Builders of motor control cabinets need a three-phase open line reactor to wire between a 480 V supply and the variable frequency drive of a 15 hp motor. It smooths the drive's charging current, which cuts harmonics and softens voltage spikes. It is bolted to the cabinet's earthed back panel, which may stand upright. It has no enclosure of its own and no fan. An electrician wires it from above and tightens the terminals from the front.

The maker is a wound-component shop and will build 20,000 a year. Its internal wiring is done by hand, and each assembled core, with its coils, gets a single varnish dip and bake.

| Need | Target or limit |
|---|---|
| Supply | 480 V, 600 V at most, 50/60 Hz |
| Current | 21 A running, 30 A continuous at most |
| Inductance, each phase | 0.9 mH ±10% at 21 A; at least 90% of that value left at 30 A |
| Loss at 30 A | 75 W at most |
| Temperature | 180 °C insulation class, in 40 °C air |
| Voltage test, coils to earth | 2.2 kV for one minute |
| Clearance, bare live to earthed metal at the terminals | 5.5 mm or more |
| Earth bond, touchable core and bracket metal to panel | 0.1 ohm at most |
| Size, width × depth × height off the panel | 165 × 115 × 140 mm |
| Mass | 4 kg at most |
| Panel bolts, M6 or 1/4 in | Two rows 51.6 mm apart, bolts 25.4, 50.8 or 101.6 mm apart in the row; or a rectangle 80.4 mm wide × 81 mm deep |
| Field wires | 18 to flexible 4 AWG, 2.3 N·m, 135 N pull |

---

**What 30 A asks of iron and copper**

The inductance must hold at the current's peak, 30 × 1.41 = 42 A for a sine wave. A drive's pulses peak higher, so it must be measured on those too. For 0.9 mH and 40 turns, a leg of 22.5 × 25.5 mm (574 mm²) then carries 0.0009 × 42.4 / (40 × 0.000574) = 1.7 T. Grain-oriented steel can work there. At 21 A it sees about 1.2 T.

The mechanical loads are a 4 kg mass hanging from an upright panel, 2.3 N·m on a terminal screw, 135 N on a wire and a hand's push of 200 N at the top. The gap also pulls itself shut 120 times a second. At 30 A the gap field peaks near 0.76 T, so each leg is pulled with about 0.76² × 0.000574 / (2 × 1.26 × 10⁻⁶) = 130 N.

**One core or three**

Three single-phase reactors would be simple, but each needs its own return iron. With the same 42 mm wide coil and two half-width outer legs, each is about 65 mm wide. Three take 194 mm side by side, and the limit is 165 mm. Turned sideways they would just fit, but with more iron and three sets of core bolts. On one three-legged core the balanced fluxes sum to zero, so no return leg is needed.

The core is an E and an I of 0.35 mm sheet. Two E's punched leg to leg leave windows that are exactly the I's, 122 × 27.25 mm. This fixes the legs at half the core's width, 61 mm, and makes the yokes wider than the legs. The extra width helps the E's yoke, where flux crosses the grain: it sees about 1.4 T when the legs see 1.7 T.

**Setting the gap**

Without a gap the core would saturate. An aramid spacer of 2.8 mm lies on each leg and acts as the stop against the magnetic pull. The gap's bare area gives only 0.41 mH (μ₀ × 40² × 0.000574 / 0.0028); fringing and leakage supply the rest. I estimate 0.92 mH for the middle phase and 0.85 mH for the outer two, with about 3% less at 30 A. These values must be measured.

**Fitting 7 mm² of copper between the legs**

The legs are 49.75 mm apart. Round wire of 7 mm² is 3 mm thick. Between flanges 46 mm apart it gives 13 turns a layer after the climb, so 40 turns need four layers, and the coils grow to about 51 mm and collide. Flat wire of 4 × 1.75 mm gives four layers of ten in a build of 7.8 mm. The taped coils are 42.2 mm wide, with 7.6 mm of air between them, or 6 mm where the tape spreads at the lower flange. An even number of layers brings both ends out at the top, near the terminals.

At 30 A the copper carries 4.3 A/mm². A mean turn of 129 mm gives 13 milliohm cold and 20.4 at 175 °C, so the three coils lose up to 3 × 30² × 0.0204 = 55 W.

**Holding the I stack down**

Steel ties outside the coils would have to pass flanges that reach 27 mm from the centre plane, and would crowd the terminals. The bobbins already run from one stack to the other, so they carry tabs over both faces of both stacks. Plastic creeps under a bolt, so steel bushes pass through the tabs and stand 0.15 mm proud. The bolts grip metal only while the bushes' 0.2 mm ridges sink in by less than 0.15 mm. This must be measured at full bolt torque, above all on the copper strip; if they sink further, the tabs must be thinner. The 135 N wire pull acts in front of the core, 46 mm from the rear tabs, so the front tabs take 135 × 46 / 28.7 = 216 N. Even if one tab took it all, its section through the holes, about 16 mm², would see about 13 MPa on average, and about 33 MPa at the edge beside the loaded hole. What hot PPS-GF40 bears at a moulded hole isn't shown, and must be worked out and tried.

The bobbin is PPS-GF40, for coils near 175 °C. It is injection moulded in a mould of two halves and two slides, which asks for draft and walls near 1.5 mm. Every tab has two holes, so one bobbin serves all three legs.

**Earthing across a gap**

The spacers and varnish insulate the I stack from the feet. A separate earth wire would need another terminal and more handwork. Instead, a tinned copper strip of 14 × 0.4 mm lies behind the right leg, inside the bobbin's 0.9 mm of play, and joins the lower and upper bolts. The bushes on it are 0.4 mm shorter. Each bush has a 0.2 mm ridge, which is to bite through the sheets' coat wherever no strip lies between. All these joints are tightened before the varnish dip.

**Feet for several panels**

Inward feet would hide the panel bolts under the core, so the feet point outward. Both are the same stamping of 2.5 mm S500MC steel, with six open slots 7.9 mm wide. The outer slots branch to reach the 80.4 × 81 mm pattern.

**A terminal that closes on any wire**

A flat-ended 7 mm screw in a 7.2 mm round bore jams on the bore's sides with 2.8 mm still open, and an 18 AWG wire stays loose. A ball end follows the bore and closes on it. At 2.3 N·m the screw presses with about 2.3 / (0.18 × 0.007) = 1.8 kN. That force closes inside a brass insert, so the plastic carries only torque and wire pull.

Each insert has an upper screw for the field wire and a lower one for the coil lead. The inserts are sawn from drawn five-sided bar, then drilled, tapped and nickel plated. Two lugs in the housing keep each upper screw captive. The lower screw is 15 mm long and stands in the housing's hole, which keeps the insert from dropping out.

The housing is moulded in flame-retardant PA6-GF30. It stands only 0.5 mm above the nearest part of the bobbins, so its temperature must be tested. Six poles at 16 mm are cored from below and behind, with slits between them. A stamped 2.5 mm steel carrier holds it, clamped between two nuts on each upper bolt.

**Bought parts and assembly**

The four M4 × 45 bolts, six serrated nuts, two M3 × 30 screws and the lead wire are bought.

1. Wind and tape the coils, and weld the 10 AWG leads to their stripped ends.
2. Lower the coils over the E stack and slide the earth strip in.
3. Add the spacers, I stack, bushes, feet, bolts and nuts.
4. Press the I stack down; the 4.5 mm bolt holes allow it. Tighten, mask the soles, threads and lead ends, dip and bake.
5. Fit the carrier. Build the terminal block aside, lower it over the leads, push it back and screw it on.
6. Clamp the leads, test and label.

**Check against the brief**

| Target | Verdict |
|---|---|
| Supply and current | To be tested; 30 A is 4.3 A/mm² in the coils and 5.7 A/mm² in the 10 AWG leads |
| Inductance | To be tested; estimated 0.85 to 0.92 mH, about 3% less at 30 A |
| Loss, 75 W | To be tested; 55 W copper plus an estimated 10 to 13 W in iron and gap |
| 180 °C class | To be tested, with the terminal housing's own temperature |
| 2.2 kV | To be tested |
| Clearance, 5.5 mm | Met: about 8 mm from a backed-out clamp screw to a housing screw's head |
| Earth bond, 0.1 ohm | To be tested; the strip itself is about 0.3 milliohm, so the bush contacts decide |
| Size | Met: 145.5 × 100.8 × 125.5 mm |
| Mass, 4 kg | Met: 3.6 kg |
| Panel patterns | Bolt positions met, washers open: in the 51.6 mm rows, those wider than 11 mm ride on the foot's bend, and an ordinary M6 one is 12 mm. The buyer must agree to 11 mm washers, or the foot must change |
| Wire range and torque | Bore and screw travel suit the range; grip on 18 AWG to be tested, as is 2.3 N·m on the insert's thread, with 1 mm walls beside it |
| Wire pull, 135 N | To be tested; friction of 0.15 on two faces gives about 540 N at the clamp, in the 80.4 × 81 mm pattern a pull on an end terminal brings the foot to about half its yield |

**Weak spots I accept, all but one**

- The outer phases have about 8% less inductance than the middle one.
- The bobbin's wall thins to about 0.7 mm at the tube's corners. The voltage test must prove it.
- In the 80.4 × 81 mm pattern, each foot's load passes through necks 6.9 mm wide. They carry the reactor's weight, at most 30 N a neck, but in S235 a 135 N pull on an end terminal would bring them to about their yield, and a 200 N shove at the top could bend them. The feet are therefore S500MC, which has 500 / 235 = 2.1 times the yield, so the pull, 120 N on one neck, brings them to about half of it, and the shove, 200 × 123.6 / (2 × 81) = 153 N on each of two, to about two thirds. This one I don't accept until a trial of both loads leaves the necks straight.
- Panel bolts in the 51.6 mm rows sit under the coils and need a spanner from the side. So does the front pair of the 80.4 × 81 mm pattern, under the terminal block.
- After varnishing, the core and coils can't be parted. Only the terminal block and its carrier can be replaced.

design.py (build123d, millimetres) builds the pieces and their assembly, and ends with product, the parts list, where each made piece names the folder of its shop programs.

FILE: design.py
"""Three-phase open line reactor for a 15 hp drive: 0.9 mH a phase on one gapped core."""

from math import radians, tan

from build123d import *


DRAFT, PIN_DRAFT = 0.5, 1  # degrees
SLOPE = tan(radians(DRAFT))
UP = (Align.CENTER, Align.CENTER, Align.MIN)
DOWN = (Align.CENTER, Align.CENTER, Align.MAX)
SIDES = (-1, 1)

# Ratings
VOLTS, HZ, AMPS = 480, 60, 30  # the most that it carries; the 15 hp motor takes 21 A

# Core: grain-oriented steel, with the grain along the legs and the I; the windows of two E's, punched leg to leg, give their I's
CORE_W, STACK = 122, 25.5
LAMINATION, LEG_W = 0.35, 22.5
YOKE_H, LEG_L = (CORE_W - 3 * LEG_W) / 2, CORE_W / 2
LEG_PITCH = LEG_W + YOKE_H
LEG_XS = (-LEG_PITCH, 0, LEG_PITCH)
GAP = 2.8  # with the turns, it sets 0.9 mH: 1.2 T at 21 A, and 3% less inductance at 30 A; mostly in the bobbin
SPACER_D, SPACER_R = 25, 0.5
CORE_Z = 5.25  # the core hangs clear of the panel
YOKE_Z = CORE_Z + YOKE_H
GAP_Z = YOKE_Z + LEG_L
TOP_Z = GAP_Z + GAP + YOKE_H
BOLT_X, LOW_BOLT_Z, TOP_BOLT_Z, BOLT_HOLE = 56.25, 21, 110, 4.5
TAB_HOLE_X = BOLT_X - LEG_PITCH
LABEL_L, LABEL_W, LABEL_T, LABEL_R = 88, 22.5, 0.1, 1

# Steel bushes carry the bolts' load past the tabs, so that the stacks, feet and carrier are clamped and bonded metal to metal
BUSH_D, BUSH_BORE, BUSH_L = 6.4, 4.2, 2.5
BUSH_RIDGE, BUSH_LAND = 0.2, 0.2  # a ring that bites through the sheets' coat
SEAT_Y = STACK / 2 + BUSH_L

# Earth strip: behind the right leg, it bonds the upper bolts, I stack and carrier across the gap to the feet
STRIP_W, STRIP_T, STRIP_EDGE, STRIP_R = 14, 0.4, 4, 1  # the section of 10 AWG
STRIP_SPAN = TOP_BOLT_Z - LOW_BOLT_Z
SHORT_BUSH_L = BUSH_L - STRIP_T

# Bobbin
BOBBIN_L = 63
BOBBIN_Z = YOKE_Z + BOBBIN_L / 2
BORE_W, BORE_D, BORE_R = LEG_W + 0.5, STACK + 0.9, 0.8
TUBE_W, TUBE_D, TUBE_R, COLLAR_R = 25.9, 29.4, 3.5, 0.7
FLANGE_W, FLANGE_D, FLANGE_T, FLANGE_R = 46, 54, 1.7, 6
COIL_H = 46
TAB_W, TAB_REACH, TAB_R = 24, 57, 2
TAB_Y = SEAT_Y - 0.15  # the bushes stand proud of the tabs
TAB_HOLE, TAB_BEVEL, TAB_BEVEL_L = BUSH_D + 0.1, 0.7, 3
POCKET_W, POCKET_H, POCKET_Y = 12, 7, 28
POCKET_SLOT_W, POCKET_SLOT_H, POCKET_SLIT = 9, 3.5, 2.6

# Coil: four layers, so that both ends come out at the top; the start runs out on edge, sleeved, through the flange's slit
TURNS, LAYERS, WIRE_W, WIRE_T = 40, 4, 4, 1.75  # flat wire, bent on twice its thickness
ENAMEL, INTERLEAF = 0.17, 0.05  # grade 2 at its thickest, and aramid paper between the layers
BUILD = LAYERS * (WIRE_T + ENAMEL) + (LAYERS - 1) * INTERLEAF
COIL_W, COIL_D = TUBE_W + 2 * BUILD, TUBE_D + 2 * BUILD  # a slimmer coil holds too little copper for 30 A
COIL_R = TUBE_R + BUILD
SHOULDER = 1.4  # the last turn climbs to the flange only at the front
WRAP_T, WRAP_LIP = 0.3, 0.8
CREASES, CREASE_PITCH, CREASE_W, CREASE_DEPTH = 12, 2.4, 0.5, 0.1
BAND_Z, BAND_H, BAND_OUT = 9, 6.5, 1.8  # tape that anchors the last turn
NOTCH_W, NOTCH_H, NOTCH_ANGLE = 22, 7.25, 55  # the leads leave the wrap here
LEAD_X, LEAD_Z, LEAD_RISE = 3.5, 81.5, 4  # where the leads are welded on, and how they slant up
LEAD_LS = (25, 34, 20, 20, 34, 25)

SHEET, BEND_R = 2.5, 2.5
FOOT_L, FOOT_H, FOOT_Y = 122.2, 26, 49.4
SLOT_W, SLOT_XS, SLOT_Y = 7.9, (12.7, 25.4, 50.8), 25.8
BRANCH_X, BRANCH_Y = 40.2, 40.5
TIP_R, FINGER_R, SLOT_R = 1.25, 2.5, 3
UPRIGHT_Y = SEAT_Y + SHEET
DIMPLE_X, DIMPLE_Z, DIMPLE_D, DIMPLE_H = LEG_PITCH / 2, 16.5, 2.5, 1.2

# Fasteners
BOLT_D, BOLT_PITCH, BOLT_L, BOLT_AF, BOLT_HEAD_H, BOLT_WASHER_D, BOLT_WASHER_T = 4, 0.7, 45, 7, 3.4, 8.6, 0.7
NUT_AF, NUT_H, NUT_FLANGE_D, NUT_FLANGE_T = 7, 4.6, 10, 0.8
FIX_D, FIX_PITCH, FIX_L, FIX_HEAD_D, FIX_HEAD_H, FIX_SLOT = 3, 0.5, 30, 5.6, 1.8, 0.8  # ISO 1580
DRIVE_W, DRIVE_DEPTH = 1.2, 1.3

# Terminal block; its sizes along y count from its back
CARRIER_H = 23
CARRIER_Y = -SEAT_Y - NUT_H
BLOCK_Y = CARRIER_Y - SHEET
BLOCK_W, BLOCK_H, BLOCK_D = 94.4, 31, 29
POLES, POLE_PITCH = 6, 16
POLE_XS = [(i - (POLES - 1) / 2) * POLE_PITCH for i in range(POLES)]
FIX_X = 2 * POLE_PITCH
SEAM_W, SEAM_H, SEAM_DEPTH, SEAM_STEP, POLE_R = 2.6, 26, 12, 1.5, 2
BACK_SLIT_DEPTH, TOP_WALL = 15, 2.5
FIX_HOLE, FIX_BORE, FIX_BORE_DEPTH = 3.3, 7, 2.8
RIB_W, RIB_H, RIB_PLAY = 1.8, 1.8, 0.3
CLAMP_Z, CLAMP_HOLE = 5.5, 7.4
LUG_W, LUG_H, LUG_DEPTH, CHANNEL_W = 2.8, 0.85, 1, 3  # two lugs in each upper hole keep its screw captive
ENTRY = (9.8, 7.3, 5.5, 3.4)  # width, front, ridge and roof, about the wire's bore
ENTRY_CHAMFER, ENTRY_R = 0.7, 0.5
THROAT, THROAT_R = (8.8, 4.3, 5.3, 3.1), 3  # the entry narrows to the insert's countersink

# Terminal insert, 18 AWG to flexible 4 AWG: it goes in from below with its upper screw, up to a ledge
INSERT_L, INSERT_FRONT, INSERT_PLAY, WIRE_BORE, WIRE_MOUTH = 22, 10, 0.15, 7.2, 8.4
INSERT = (9, INSERT_FRONT, 6.7, 2.2)  # width, front, ridge and roof
LEDGE_Z = INSERT_L / 2 + INSERT_PLAY
WIRE_Y = -9.3
BORE_Y = BLOCK_Y + WIRE_Y

# Clamp screw: as wide as the bore, with a ball end that shuts on it, so that no strand slips by
CLAMP_D, CLAMP_PITCH, CLAMP_L, CLAMP_EDGE, CLAMP_SLOT = 7, 0.75, 12, 0.25, 1.8
CLAMP_TRAVEL = WIRE_BORE + 0.2
LONG_CLAMP_L = 15  # the lower screw stands in the housing's hole and keeps the insert in
CHANNEL_FRONT = CLAMP_L + CLAMP_TRAVEL - WIRE_BORE / 2
LEAD_SQUEEZED = 1  # a coil lead's strands under the screw


def facing(way, x, y, z, turn=0):
    """The place of a fastener whose head faces the front (-1) or the back (1)."""
    return Pos(x, y, z) * Rot(-90 * way, 0, 0) * Rot(0, 0, turn)


def make_e_stack():
    with BuildPart() as core:
        with BuildSketch(Plane.XZ):
            Rectangle(CORE_W, YOKE_H, align=(Align.CENTER, Align.MIN))
            with Locations([(x, YOKE_H) for x in LEG_XS]):
                Rectangle(LEG_W, LEG_L, align=(Align.CENTER, Align.MIN))
            with Locations([(s * BOLT_X, LOW_BOLT_Z - CORE_Z) for s in SIDES]):
                Circle(BOLT_HOLE / 2, mode=Mode.SUBTRACT)
        extrude(amount=STACK / 2, both=True)
    return core.part


def make_i_stack():
    with BuildPart() as yoke:
        with BuildSketch(Plane.XZ):
            Rectangle(CORE_W, YOKE_H, align=(Align.CENTER, Align.MAX))
            with Locations([(s * BOLT_X, TOP_BOLT_Z - TOP_Z) for s in SIDES]):
                Circle(BOLT_HOLE / 2, mode=Mode.SUBTRACT)
        extrude(amount=STACK / 2, both=True)
    return yoke.part


def make_gap_spacer():
    with BuildPart() as spacer:
        with BuildSketch():
            RectangleRounded(LEG_W, SPACER_D, SPACER_R)
        extrude(amount=GAP)
    return spacer.part


def make_rating_label():
    with BuildPart() as label:
        with BuildSketch():
            RectangleRounded(LABEL_L, LABEL_W, LABEL_R)
        extrude(amount=LABEL_T)
    return label.part


def make_bush(length):
    inner, outer = BUSH_BORE / 2, BUSH_D / 2
    ridge, face = (inner + outer) / 2, BUSH_RIDGE - length
    with BuildPart() as bush:
        with BuildSketch(Plane.XZ):
            Polygon((inner, 0), (inner, face), (outer, face), (outer, 0), align=None)
            with Locations((ridge, face)):
                Trapezoid(BUSH_LAND + 2 * BUSH_RIDGE, BUSH_RIDGE, 45, align=(Align.CENTER, Align.MIN), rotation=180)
        revolve()
    return bush.part


def make_earth_strip():
    with BuildPart() as strip:
        with BuildSketch():
            with Locations((STRIP_EDGE - STRIP_W / 2, 0)):
                RectangleRounded(STRIP_W, STRIP_SPAN + 2 * STRIP_EDGE, STRIP_R)
            with GridLocations(0, STRIP_SPAN, 1, 2):
                Circle(BOLT_HOLE / 2, mode=Mode.SUBTRACT)
        extrude(amount=STRIP_T)
    return strip.part


def tube_section(y=TUBE_D / 2, corner=TUBE_R):
    """The outside of the bobbin's tube, drafted to front and back."""
    x = TUBE_W / 2
    with BuildSketch() as section:
        Polygon((x, 0), (x - y * SLOPE, y), (y * SLOPE - x, y), (-x, 0), (y * SLOPE - x, -y), (x - y * SLOPE, -y), align=None)
        fillet([v for v in section.vertices() if abs(v.Y) > 1], corner)
    return section.sketch


def bobbin_bore():
    """Half of the room for the core: drafted through the tube and between the tabs, whose tips are bevelled to lead the stacks in."""
    collar, bevel = BOBBIN_L / 2, TAB_REACH - TAB_BEVEL_L
    side = [(BORE_D / 2 + z * SLOPE + out, z) for z, out in ((collar, 0), (bevel, 0), (TAB_REACH, TAB_BEVEL))]
    with BuildPart() as bore:
        with BuildSketch():
            RectangleRounded(BORE_W, BORE_D, BORE_R)
        extrude(amount=collar, taper=-DRAFT)
        with BuildSketch(Plane.YZ):
            Polygon(*side, *[(-y, z) for y, z in reversed(side)], align=None)
        extrude(amount=FLANGE_W / 2, both=True)
    return bore.part


def make_bobbin():
    with BuildPart() as bobbin:
        # Flange, with a terminal pocket at its front, whose slit runs in to the tube
        with BuildSketch(Plane.XZ):
            with Locations((0, (COIL_H + FLANGE_T) / 2)):
                Rectangle(FLANGE_W, FLANGE_T)
        extrude(amount=FLANGE_D / 2, both=True, taper=DRAFT)
        fillet(bobbin.edges().filter_by(lambda e: e.length < FLANGE_T and abs(e.center().Y) > 1), FLANGE_R)
        with BuildSketch(Plane.XZ):
            with Locations((0, (COIL_H + POCKET_H) / 2)):
                Rectangle(POCKET_W, POCKET_H)
        extrude(amount=POCKET_Y, taper=DRAFT)
        # Tube, collar and tie tabs
        extrude(tube_section(), amount=BOBBIN_L / 2)
        with BuildSketch(Plane.XY.offset(BOBBIN_L / 2)):
            add(tube_section(TAB_Y, COLLAR_R))
        extrude(amount=(COIL_H + FLANGE_T - BOBBIN_L) / 2)
        with BuildSketch(Plane.XZ) as tab:
            with Locations((0, BOBBIN_L / 2)):
                Rectangle(TAB_W, TAB_REACH - BOBBIN_L / 2, align=(Align.CENTER, Align.MIN))
            fillet(tab.vertices().group_by(Axis.Y)[-1], TAB_R)
        extrude(amount=TAB_Y, both=True)
        with BuildSketch(Plane.XZ.offset(POCKET_Y)):
            with Locations((0, (COIL_H + POCKET_H) / 2)):
                Rectangle(POCKET_SLOT_W, POCKET_SLOT_H)
                Rectangle(POCKET_SLIT, POCKET_H + 1)
        extrude(amount=TAB_Y - POCKET_Y, taper=DRAFT, mode=Mode.SUBTRACT)
        add(bobbin_bore(), mode=Mode.SUBTRACT)
        mirror(about=Plane.XY)
        # Two holes a tab, so that one bobbin serves every leg
        with BuildSketch(Plane.XZ):
            with Locations([(s * TAB_HOLE_X, z - BOBBIN_Z) for s in SIDES for z in (LOW_BOLT_Z, TOP_BOLT_Z)]):
                Circle(TAB_HOLE / 2)
        extrude(amount=TAB_Y, both=True, mode=Mode.SUBTRACT)
    return bobbin.part


def make_winding():
    """The room that the wire and its interleaving fill"""
    with BuildPart() as winding:
        with BuildSketch():
            RectangleRounded(COIL_W, COIL_D, COIL_R)
        extrude(amount=COIL_H / 2, both=True)
        chamfer(winding.edges().group_by(Axis.Z)[-1], SHOULDER)
        extrude(tube_section(), amount=COIL_H / 2, both=True, mode=Mode.SUBTRACT)
    return winding.part


def make_coil_wrap():
    """Tape drawn tight over the outer layer: its laps show as creases, and its edge spreads on the lower flange."""
    with BuildSketch() as coil:
        RectangleRounded(COIL_W, COIL_D, COIL_R)
    inner, outer, end = COIL_W / 2, COIL_W / 2 + WRAP_T, COIL_H / 2
    with BuildPart() as wrap:
        with BuildSketch(Plane.XY.offset(BAND_Z)):
            with Locations((0, -BAND_OUT)):
                RectangleRounded(COIL_W, COIL_D, COIL_R)
        extrude(amount=BAND_H)
        fillet(wrap.edges().filter_by(Plane.XY), BAND_H / 3)
        extrude(coil.sketch, amount=end, mode=Mode.SUBTRACT)
        with BuildSketch(Plane.XZ):
            Polygon((outer, end - SHOULDER), (outer - SHOULDER + WRAP_T, end), (inner - SHOULDER, end), (inner, end - SHOULDER),
                    (inner, -end), (outer + WRAP_LIP, -end), (outer + WRAP_LIP, WRAP_T - end), (outer, WRAP_LIP - end), align=None)
            with Locations([(outer, WRAP_LIP - end + n * CREASE_PITCH) for n in range(1, CREASES + 1)]):
                Rectangle(2 * CREASE_DEPTH, CREASE_W, mode=Mode.SUBTRACT)
        sweep(path=coil.wire())
        with BuildSketch(Plane.XZ):
            with Locations((0, end)):
                Trapezoid(NOTCH_W, NOTCH_H, NOTCH_ANGLE, align=(Align.CENTER, Align.MIN), rotation=180)
        extrude(amount=COIL_D, mode=Mode.SUBTRACT)
    return wrap.part


def make_foot():
    with BuildPart() as foot:
        with BuildSketch(Plane.YZ) as angle:
            Polygon((-FOOT_Y, 0), (-SEAT_Y, 0), (-SEAT_Y, FOOT_H), (-UPRIGHT_Y, FOOT_H), (-UPRIGHT_Y, SHEET), (-FOOT_Y, SHEET), align=None)
            fillet(angle.vertices().sort_by_distance((-SEAT_Y, 0))[0], BEND_R + SHEET)
            fillet(angle.vertices().sort_by_distance((-UPRIGHT_Y, SHEET))[0], BEND_R)
        extrude(amount=FOOT_L / 2, both=True)
        # Six open slots; the outer two have two branches each
        with BuildSketch() as plan:
            Rectangle(FOOT_L / 2, FOOT_Y, align=(Align.MIN, Align.MAX))
            with Locations([(x, -FOOT_Y) for x in SLOT_XS[:-1]]):
                SlotCenterToCenter(2 * (FOOT_Y - SLOT_Y), SLOT_W, rotation=90, mode=Mode.SUBTRACT)
            with Locations((SLOT_XS[-1], -FOOT_Y)):
                RectangleRounded(SLOT_W, 2 * (FOOT_Y - SLOT_Y) + SLOT_W, SLOT_R, mode=Mode.SUBTRACT)
            with Locations([((BRANCH_X + SLOT_XS[-1]) / 2, -y) for y in (SLOT_Y, BRANCH_Y)]):
                SlotCenterToCenter(SLOT_XS[-1] - BRANCH_X, SLOT_W, mode=Mode.SUBTRACT)
            fillet([v for v in plan.vertices() if v.X > BRANCH_X + 1 and -BRANCH_Y < v.Y < -SLOT_Y], FINGER_R)
            fillet([v for v in plan.vertices() if v.X > 0 and v.Y < -BRANCH_Y and abs(v.X - BRANCH_X) > 1], TIP_R)
            mirror(about=Plane.YZ)
        extrude(amount=FOOT_H, mode=Mode.INTERSECT)
        with Locations(Plane.XZ.offset(UPRIGHT_Y)):
            with Locations([(s * BOLT_X, LOW_BOLT_Z) for s in SIDES]):
                Hole(BOLT_HOLE / 2, SHEET)
        for y, mode in ((SEAT_Y, Mode.ADD), (UPRIGHT_Y, Mode.SUBTRACT)):
            with Locations(Plane.XZ.offset(y) * Pos(DIMPLE_X, DIMPLE_Z)):
                Cone(DIMPLE_D / 2, DIMPLE_D / 2 + DIMPLE_H, DIMPLE_H, align=DOWN, mode=mode)
    return foot.part


def make_carrier():
    with BuildPart() as carrier:
        with BuildSketch(Plane.XZ):
            RectangleRounded(CORE_W, CARRIER_H, TIP_R)
            with GridLocations(2 * BOLT_X, 0, 2, 1):
                Circle(BOLT_HOLE / 2, mode=Mode.SUBTRACT)
            with GridLocations(2 * FIX_X, 0, 2, 1):
                Circle(FIX_D / 2, mode=Mode.SUBTRACT)
        extrude(amount=SHEET)
    return carrier.part


def five_sides(width, front, ridge, roof, play=0):
    """The section of insert, pocket and wire entry, about the wire's bore."""
    x, front, ridge = width / 2 + play, -front - play, ridge + play
    return [(-x, front), (x, front), (x, ridge - roof), (0, ridge), (-x, ridge - roof)]


def wire_entries():
    """A funnel in the top of each pole."""
    mouth = BLOCK_H / 2
    with BuildPart() as entry:
        for z, section, play, corner in ((LEDGE_Z, THROAT, 0, THROAT_R), (mouth - ENTRY_CHAMFER, ENTRY, INSERT_PLAY, ENTRY_R),
                                         (mouth, ENTRY, ENTRY_CHAMFER + INSERT_PLAY, ENTRY_R)):
            with BuildSketch(Plane.XY.offset(z)) as level:
                Polygon(*five_sides(*section, play), align=None)
                fillet(level.vertices(), corner)
        loft(ruled=True)
    return [Pos(x, WIRE_Y) * entry.part for x in POLE_XS]


def insert_pockets():
    """Each pole is cored from below: a pocket for the insert, and before it a channel that frees the backs of the lugs"""
    with BuildPart() as pocket:
        with BuildSketch(Plane.XY.offset(LEDGE_Z)):
            Polygon(*five_sides(*INSERT, INSERT_PLAY), align=None)
        extrude(amount=-LEDGE_Z - BLOCK_H / 2, taper=-DRAFT)
        with BuildSketch(Plane.XY.offset(BLOCK_H / 2 - TOP_WALL)):
            with Locations((0, -INSERT_FRONT)):
                Rectangle(CHANNEL_W, CHANNEL_FRONT - INSERT_FRONT, align=(Align.CENTER, Align.MAX))
        extrude(amount=TOP_WALL - BLOCK_H, taper=-DRAFT)
    return [Pos(x, WIRE_Y) * pocket.part for x in POLE_XS]


def core_pin(d, depth, draft):
    """A moulded hole that narrows from d at its mouth."""
    return Cone(d / 2 - depth * tan(radians(draft)), d / 2, depth, align=DOWN)


def fixing_pin():
    """Half of a fixing hole: two pins meet in the block's middle."""
    return core_pin(FIX_HOLE + BLOCK_D * SLOPE, BLOCK_D / 2, DRAFT)


def back_cores():
    """Slits between the poles keep the walls even"""
    pin = fixing_pin()
    with BuildPart() as cores:
        with BuildSketch(Plane.XZ.offset(-RIB_H)):
            with GridLocations(POLE_PITCH, 0, POLES - 1, 1):
                Rectangle(SEAM_W, CARRIER_H)
                Rectangle(SEAM_W, FIX_BORE, mode=Mode.SUBTRACT)
        extrude(amount=RIB_H + BACK_SLIT_DEPTH, taper=DRAFT)
        with Locations(facing(1, 0, 0, 0)):
            with GridLocations(POLE_PITCH, 0, POLES + 1, 1):
                add(pin)
    return cores.part


def make_terminal_housing():
    front = Plane.XZ.offset(BLOCK_D)
    counterbore, fixing_hole = core_pin(FIX_BORE, FIX_BORE_DEPTH, PIN_DRAFT), fixing_pin()
    driver_hole = core_pin(CLAMP_HOLE, BLOCK_D + WIRE_Y - INSERT_FRONT, DRAFT)
    cores = [back_cores(), *wire_entries(), *insert_pockets()]
    with BuildPart() as housing:
        with BuildSketch(Plane.XZ):
            Rectangle(BLOCK_W, BLOCK_H)
        extrude(amount=BLOCK_D - SEAM_STEP, taper=DRAFT)
        # A raised face for each pole
        shrink = 2 * (BLOCK_D - SEAM_STEP) * SLOPE
        with BuildSketch(front.offset(-SEAM_STEP)):
            with GridLocations(POLE_PITCH, 0, POLES, 1):
                RectangleRounded(POLE_PITCH - SEAM_W, BLOCK_H - shrink, POLE_R)
        extrude(amount=SEAM_STEP)
        # Slits between the poles lengthen the creepage; the screws' seats stay solid
        with BuildSketch(front.offset(-SEAM_STEP)):
            with GridLocations(POLE_PITCH, 0, POLES - 1, 1):
                Rectangle(SEAM_W, SEAM_H)
                Rectangle(SEAM_W, FIX_BORE, mode=Mode.SUBTRACT)
        extrude(amount=SEAM_STEP - SEAM_DEPTH, taper=DRAFT, mode=Mode.SUBTRACT)
        with BuildSketch(front.offset(-SEAM_STEP)):
            with GridLocations(POLE_PITCH, 0, POLES - 1, 1):
                Rectangle(SEAM_W, FIX_BORE)
        extrude(amount=SEAM_STEP - FIX_BORE_DEPTH, mode=Mode.SUBTRACT)
        # Ribs on the back straddle the carrier
        with BuildSketch(Plane.XZ):
            with GridLocations(0, CARRIER_H + RIB_W + RIB_PLAY, 1, 2):
                Rectangle(BLOCK_W, RIB_W)
        extrude(amount=-RIB_H)
        # Fixing holes, with part of one in each end face; screwdriver holes and their lugs; wire entries and pockets
        with Locations(front):
            with GridLocations(POLE_PITCH, 0, POLES + 1, 1):
                add([counterbore, fixing_hole], mode=Mode.SUBTRACT)
            with GridLocations(POLE_PITCH, 2 * CLAMP_Z, POLES, 2):
                add(driver_hole, mode=Mode.SUBTRACT)
        with BuildSketch(front.offset(-LUG_DEPTH)):
            with Locations((0, CLAMP_Z)), GridLocations(POLE_PITCH, CLAMP_HOLE, POLES, 2):
                Rectangle(LUG_W, 2 * LUG_H)
        extrude(amount=LUG_DEPTH + CHANNEL_FRONT - BLOCK_D - WIRE_Y)
        add(cores, mode=Mode.SUBTRACT)
    return housing.part


def make_terminal_insert():
    with BuildPart() as insert:
        with BuildSketch():
            Polygon(*five_sides(*INSERT), align=None)
            Circle(WIRE_BORE / 2, mode=Mode.SUBTRACT)
        extrude(amount=INSERT_L / 2, both=True)
        chamfer(insert.edges().filter_by(GeomType.CIRCLE), (WIRE_MOUTH - WIRE_BORE) / 2)
        with BuildSketch(Plane.XZ):
            with GridLocations(0, 2 * CLAMP_Z, 1, 2):
                Circle(CLAMP_D / 2)
        extrude(amount=INSERT_FRONT, mode=Mode.SUBTRACT)
    return insert.part


def make_clamp_screw(length):
    with BuildPart() as screw:
        Cylinder(CLAMP_D / 2, length - CLAMP_D / 2, align=DOWN)
        chamfer(screw.edges().sort_by(Axis.Z)[-1], CLAMP_EDGE)
        with Locations((0, 0, CLAMP_D / 2 - length)):
            Sphere(CLAMP_D / 2)
        Box(CLAMP_D, DRIVE_W, CLAMP_SLOT, align=DOWN, mode=Mode.SUBTRACT)
    return screw.part


def make_housing_screw():
    with BuildPart() as screw:
        Cylinder(FIX_HEAD_D / 2, FIX_HEAD_H, align=UP)
        fillet(screw.edges().sort_by(Axis.Z)[-1], FIX_HEAD_H / 2)
        Cylinder(FIX_D / 2, FIX_L, align=DOWN)
        with Locations((0, 0, FIX_HEAD_H)):
            Box(FIX_HEAD_D, FIX_SLOT, FIX_SLOT, align=DOWN, mode=Mode.SUBTRACT)
    return screw.part


def make_core_bolt():
    with BuildPart() as bolt:
        with BuildSketch():
            RegularPolygon(BOLT_AF / 2, 6, major_radius=False)
        extrude(amount=BOLT_HEAD_H)
        Cone(BOLT_AF / 2 + 2 * BOLT_HEAD_H, BOLT_AF / 2, BOLT_HEAD_H, align=UP, mode=Mode.INTERSECT)
        Cylinder(BOLT_WASHER_D / 2, BOLT_WASHER_T, align=UP)
        Cylinder(BOLT_D / 2, BOLT_L, align=DOWN)
        with Locations((0, 0, BOLT_HEAD_H)):
            Box(DRIVE_W, BOLT_WASHER_D, DRIVE_DEPTH, align=DOWN, mode=Mode.SUBTRACT)
    return bolt.part


def make_flange_nut():
    with BuildPart() as nut:
        with BuildSketch():
            RegularPolygon(NUT_AF / 2, 6, major_radius=False)
        extrude(amount=NUT_H)
        Cone(NUT_AF / 2 + 2 * NUT_H, NUT_AF / 2, NUT_H, align=UP, mode=Mode.INTERSECT)
        Cylinder(NUT_FLANGE_D / 2, NUT_FLANGE_T, align=UP)
        with Locations((0, 0, NUT_FLANGE_T)):
            Cone(NUT_FLANGE_D / 2, NUT_AF / 2, NUT_FLANGE_T, align=UP)
        Hole(BOLT_D / 2)
    return nut.part


if __name__ == "__main__":
    bobbin, winding, wrap, spacer = make_bobbin(), make_winding(), make_coil_wrap(), make_gap_spacer()
    foot, insert, fix = make_foot(), make_terminal_insert(), make_housing_screw()
    clamp, long_clamp = make_clamp_screw(CLAMP_L), make_clamp_screw(LONG_CLAMP_L)
    bolt, nut, bush, short_bush = make_core_bolt(), make_flange_nut(), make_bush(BUSH_L), make_bush(SHORT_BUSH_L)
    bolt_zs = (LOW_BOLT_Z, TOP_BOLT_Z)
    # The upper clamp screws are run home for shipping; the lower ones squeeze the coil leads against the back of the bore
    home_y = BORE_Y + WIRE_BORE / 2
    assembly = Compound(children=[
        Pos(0, 0, CORE_Z) * make_e_stack(),  # E stack-1
        Pos(0, 0, TOP_Z) * make_i_stack(),  # I stack-1
        Pos(0, 0, TOP_Z) * make_rating_label(),  # Rating label-1
        *[Pos(x, 0, GAP_Z) * spacer for x in LEG_XS],  # Gap spacer
        *[Pos(x, 0, BOBBIN_Z) * bobbin for x in LEG_XS],  # Bobbin
        *[Pos(x, 0, BOBBIN_Z) * winding for x in LEG_XS],  # Winding
        *[Pos(x, 0, BOBBIN_Z) * wrap for x in LEG_XS],  # Coil wrap
        *[Rot(0, 0, turn) * foot for turn in (0, 180)],  # Foot
        facing(1, BOLT_X, STACK / 2, LOW_BOLT_Z + STRIP_SPAN / 2) * make_earth_strip(),  # Earth strip-1
        *[facing(way, s * BOLT_X, way * SEAT_Y, z) * bush for way, s in ((-1, -1), (-1, 1), (1, -1)) for z in bolt_zs],  # Bush
        *[facing(1, BOLT_X, SEAT_Y, z) * short_bush for z in bolt_zs],  # Short bush
        *[facing(-1, s * BOLT_X, -UPRIGHT_Y, LOW_BOLT_Z, 60) * bolt for s in SIDES],  # Lower bolt
        *[facing(1, s * BOLT_X, SEAT_Y, TOP_BOLT_Z) * bolt for s in SIDES],  # Upper bolt
        *[facing(1, s * BOLT_X, UPRIGHT_Y, LOW_BOLT_Z) * nut for s in SIDES],  # Flange nut
        *[facing(-1, s * BOLT_X, y, TOP_BOLT_Z) * nut for y in (-SEAT_Y, BLOCK_Y) for s in SIDES],  # Flange nut
        Pos(0, CARRIER_Y, TOP_BOLT_Z) * make_carrier(),  # Carrier-1
        Pos(0, BLOCK_Y, TOP_BOLT_Z) * make_terminal_housing(),  # Terminal housing-1
        *[facing(-1, s * FIX_X, BLOCK_Y - BLOCK_D + FIX_BORE_DEPTH, TOP_BOLT_Z, -30) * fix for s in SIDES],  # Housing screw
        *[Pos(x, BORE_Y, TOP_BOLT_Z) * insert for x in POLE_XS],  # Terminal insert
        *[facing(-1, x, home_y - CLAMP_L, TOP_BOLT_Z + CLAMP_Z, 90) * clamp for x in POLE_XS],  # Clamp screw
        *[facing(-1, x, home_y - LEAD_SQUEEZED - LONG_CLAMP_L, TOP_BOLT_Z - CLAMP_Z, 90) * long_clamp for x in POLE_XS],  # Long clamp screw
    ])

    def thread(d, pitch, length, male=True):
        return [{"male": male, "d": d, "pitch": pitch, "from": [0, 0, 0], "to": [0, 0, length]}]

    def copies(piece, *numbers):
        return [f"{piece}-{n}" for n in numbers]

    def put(names, way, travel):
        return {"put": names, "from": way, "travel": travel}

    above, below, front, back = [0, 0, 1], [0, 0, -1], [0, -1, 0], [0, 1, 0]
    phases, poles = (1, 2, 3), range(1, POLES + 1)
    marks = ("A1", "A2", "B1", "B2", "C1", "C2")
    clamp_open = -360 * CLAMP_TRAVEL / CLAMP_PITCH

    def coil_leads(phase):
        """A flexible lead is welded to each stripped end of a winding, and led round the flange to the lower screw of its pole."""
        ends, runs, wires = {}, [], []
        for pole, side in zip((2 * phase - 2, 2 * phase - 1), SIDES):
            mark, x = marks[pole], LEG_XS[phase - 1] + side * LEAD_X
            ends[f"coil {mark}"] = {"on": f"Winding-{phase}", "by": "weld", "at": [x, -COIL_D / 2, LEAD_Z],
                                    "out": [POLE_XS[pole] - x, BORE_Y + COIL_D / 2, LEAD_RISE]}
            ends[mark] = {"on": f"Terminal insert-{pole + 1}", "by": "screw", "out": below,
                          "at": [POLE_XS[pole], BORE_Y, TOP_BOLT_Z - INSERT_L / 2]}
            runs.append([f"coil {mark}", LEAD_LS[pole], mark])
            wires.append([mark, f"coil {mark}.1", f"{mark}.1", "AWG10 PTFE 600 V yellow", AMPS])
        return {"name": f"Leads {mark[0]}", "after": "@block", "ends": ends, "runs": runs, "wires": wires}

    steel = {"material": "steel", "finish": "zinc steel"}
    product = {
        "name": "Three-phase open line reactor",
        "yearly": 20000,
        "pieces": {
            "E stack": {"folder": "e_stack", "material": "grain-oriented electrical steel", "finish": "#574b4c plastic"},
            "I stack": {"folder": "i_stack", "material": "grain-oriented electrical steel", "finish": "#574b4c plastic"},
            "Gap spacer": {"folder": "gap_spacer", "material": "aramid paper", "finish": "#ebe6d8 plastic"},
            "Rating label": {"folder": "rating_label", "material": "polyester film", "finish": "white plastic"},
            "Bobbin": {"folder": "bobbin", "material": "PPS-GF40", "finish": "#222222 plastic"},
            "Winding": {"folder": "winding", "material": "copper winding", "finish": "copper"},
            "Coil wrap": {"folder": "coil_wrap", "material": "insulation winding", "finish": "#f0b400 plastic"},
            "Foot": {"folder": "foot", "material": "steel S500MC", "finish": "nickel"},
            "Bush": {"folder": "bush", "material": "bolt steel 23MnB4", "finish": "zinc steel"},
            "Short bush": {"folder": "short_bush", "material": "bolt steel 23MnB4", "finish": "zinc steel"},
            "Earth strip": {"folder": "earth_strip", "material": "copper ETP", "finish": "tin"},
            "Carrier": {"folder": "carrier", "material": "steel DC01", "finish": "zinc steel"},
            "Terminal housing": {"folder": "terminal_housing", "material": "PA6-GF30 V0", "finish": "#222222 plastic"},
            "Terminal insert": {"folder": "terminal_insert", "material": "brass C360", "finish": "nickel",
                                "threads": [{"male": False, "d": CLAMP_D, "pitch": CLAMP_PITCH, "from": [0, -INSERT_FRONT, s * CLAMP_Z],
                                             "to": [0, -WIRE_BORE / 2, s * CLAMP_Z]} for s in SIDES]},
            "Clamp screw": {"folder": "clamp_screw", "material": "bolt steel 23MnB4", "finish": "zinc steel",
                            "threads": thread(CLAMP_D, CLAMP_PITCH, -CLAMP_L)},
            "Long clamp screw": {"folder": "long_clamp_screw", "material": "bolt steel 23MnB4", "finish": "zinc steel",
                                 "threads": thread(CLAMP_D, CLAMP_PITCH, -LONG_CLAMP_L)},
            **{name: {"bought": "slotted hex washer head screw M4 x 45", **steel, "threads": thread(BOLT_D, BOLT_PITCH, -BOLT_L)}
               for name in ("Lower bolt", "Upper bolt")},
            "Flange nut": {"bought": "serrated flange nut M4, class 8, zinc plated", **steel, "threads": thread(BOLT_D, BOLT_PITCH, NUT_H, False)},
            "Housing screw": {"bought": "slotted pan head screw ISO 1580 M3 x 30", **steel, "threads": thread(FIX_D, FIX_PITCH, -FIX_L)},
        },
        # The lower clamp screws turn as the upper ones do, but are tightened once, on the coil leads
        "bodies": {"frame": ["E stack-1"], **{mark: [f"Clamp screw-{n}"] for n, mark in zip(poles, marks)}},
        "joints": [{"name": f"clamp {mark}", "type": "screw", "on": "frame", "moves": mark, "at": [x, BORE_Y, TOP_BOLT_Z + CLAMP_Z],
                    "axis": back, "pitch": CLAMP_PITCH, "range": [clamp_open, 0],
                    "holds_by": [f"Clamp screw-{n}", f"Terminal insert-{n}"]} for n, mark, x in zip(poles, marks, POLE_XS)],
        "stops": [{"joint": f"clamp {mark}", "at": angle, "between": [f"Clamp screw-{n}", other]} for n, mark in zip(poles, marks)
                  for angle, other in ((0, f"Terminal insert-{n}"), (clamp_open, "Terminal housing-1"))],
        "joins": [["Rating label-1", "I stack-1", "glue"]] + [
            [a, b, "glue"] for n in phases for a, b in (
                (f"Winding-{n}", f"Bobbin-{n}"), (f"Coil wrap-{n}", f"Winding-{n}"), (f"Bobbin-{n}", "E stack-1"),
                (f"Gap spacer-{n}", "E stack-1"), (f"Gap spacer-{n}", "I stack-1"))],
        "harnesses": [coil_leads(n) for n in phases],
        "order": [
            *[{"group": f"coil {n}", "steps": [{"put": [f"Bobbin-{n}"]}, {"put": [f"Winding-{n}"], "in_place": "wound"},
                                               {"put": [f"Coil wrap-{n}"], "in_place": "wound"}]} for n in phases],
            {"put": ["E stack-1"]},
            *[put([f"@coil {n}"], above, 95) for n in phases],
            put(["Earth strip-1"], above, 105),
            put(copies("Gap spacer", *phases), above, 30),
            put(["I stack-1"], above, 30),
            put(copies("Bush", 1, 2, 3, 4), front, 10),
            put(copies("Bush", 5, 6) + copies("Short bush", 1, 2), back, 10),
            put(["Foot-1"], front, 20),
            put(["Foot-2"], back, 20),
            put(copies("Lower bolt", 1, 2), front, 50),
            put(copies("Upper bolt", 1, 2), back, 50),
            put(copies("Flange nut", 1, 2), back, 15),
            {**put(copies("Flange nut", 3, 4), front, 20),
             "then": "press the I stack onto the spacers, tighten the nuts, mask soles, threads and lead ends, dip in varnish, bake at 160 C"},
            put(["Carrier-1"], front, 15),
            put(copies("Flange nut", 5, 6), front, 15),
            {"group": "block", "steps": [put(copies("Terminal insert", *poles), below, 30), put(copies("Clamp screw", *poles), front, 25),
                                         put(["Terminal housing-1"], above, 30), put(copies("Long clamp screw", *poles), front, 25)]},
            {"put": ["@block"], "path": [[0, -RIB_H - RIB_PLAY, 0], [0, 0, BLOCK_H]]},  # down over the leads' ends, then back onto the carrier
            put(copies("Housing screw", 1, 2), front, 40),
            put(["Rating label-1"], above, 10),
        ],
        "show": [{"move": {f"clamp {mark}": angle for mark in marks}, "seconds": 3} for angle in (clamp_open, 0)],
        "stands": False, "mounted": copies("Foot", 1, 2),
        # The fault current is what upstream fuses clear;
        # the loads are the terminals' torque, a pull on a wire and a hand's push
        "spec": {"volts": VOLTS, "amps": AMPS, "hz": HZ, "ka": 5, "watts_lost": 65, "cooling": "AN", "ip": 0, "grams": 3600,
                 "size": [2 * LEG_PITCH + FLANGE_W, 2 * FOOT_Y, TOP_BOLT_Z + BLOCK_H / 2],
                 "mates": [*[[name, f"panel slots {pattern}"] for name in copies("Foot", 1, 2) for pattern in ("101.6 x 51.6", "80.4 x 81")],
                           ["Terminal insert-1", "wire 18 to 4 AWG"]],
                 "loads": [{"joint": "clamp A1", "newton_metres": 2.3}, {"on": "Terminal insert-1", "newtons": 135, "way": above},
                           {"on": "I stack-1", "newtons": 200, "way": back}],
                 "swap": {"pull": above, "grip": "I stack-1", "release": "panel bolts and clamp screws", "live": False, "tools": True}},
    }
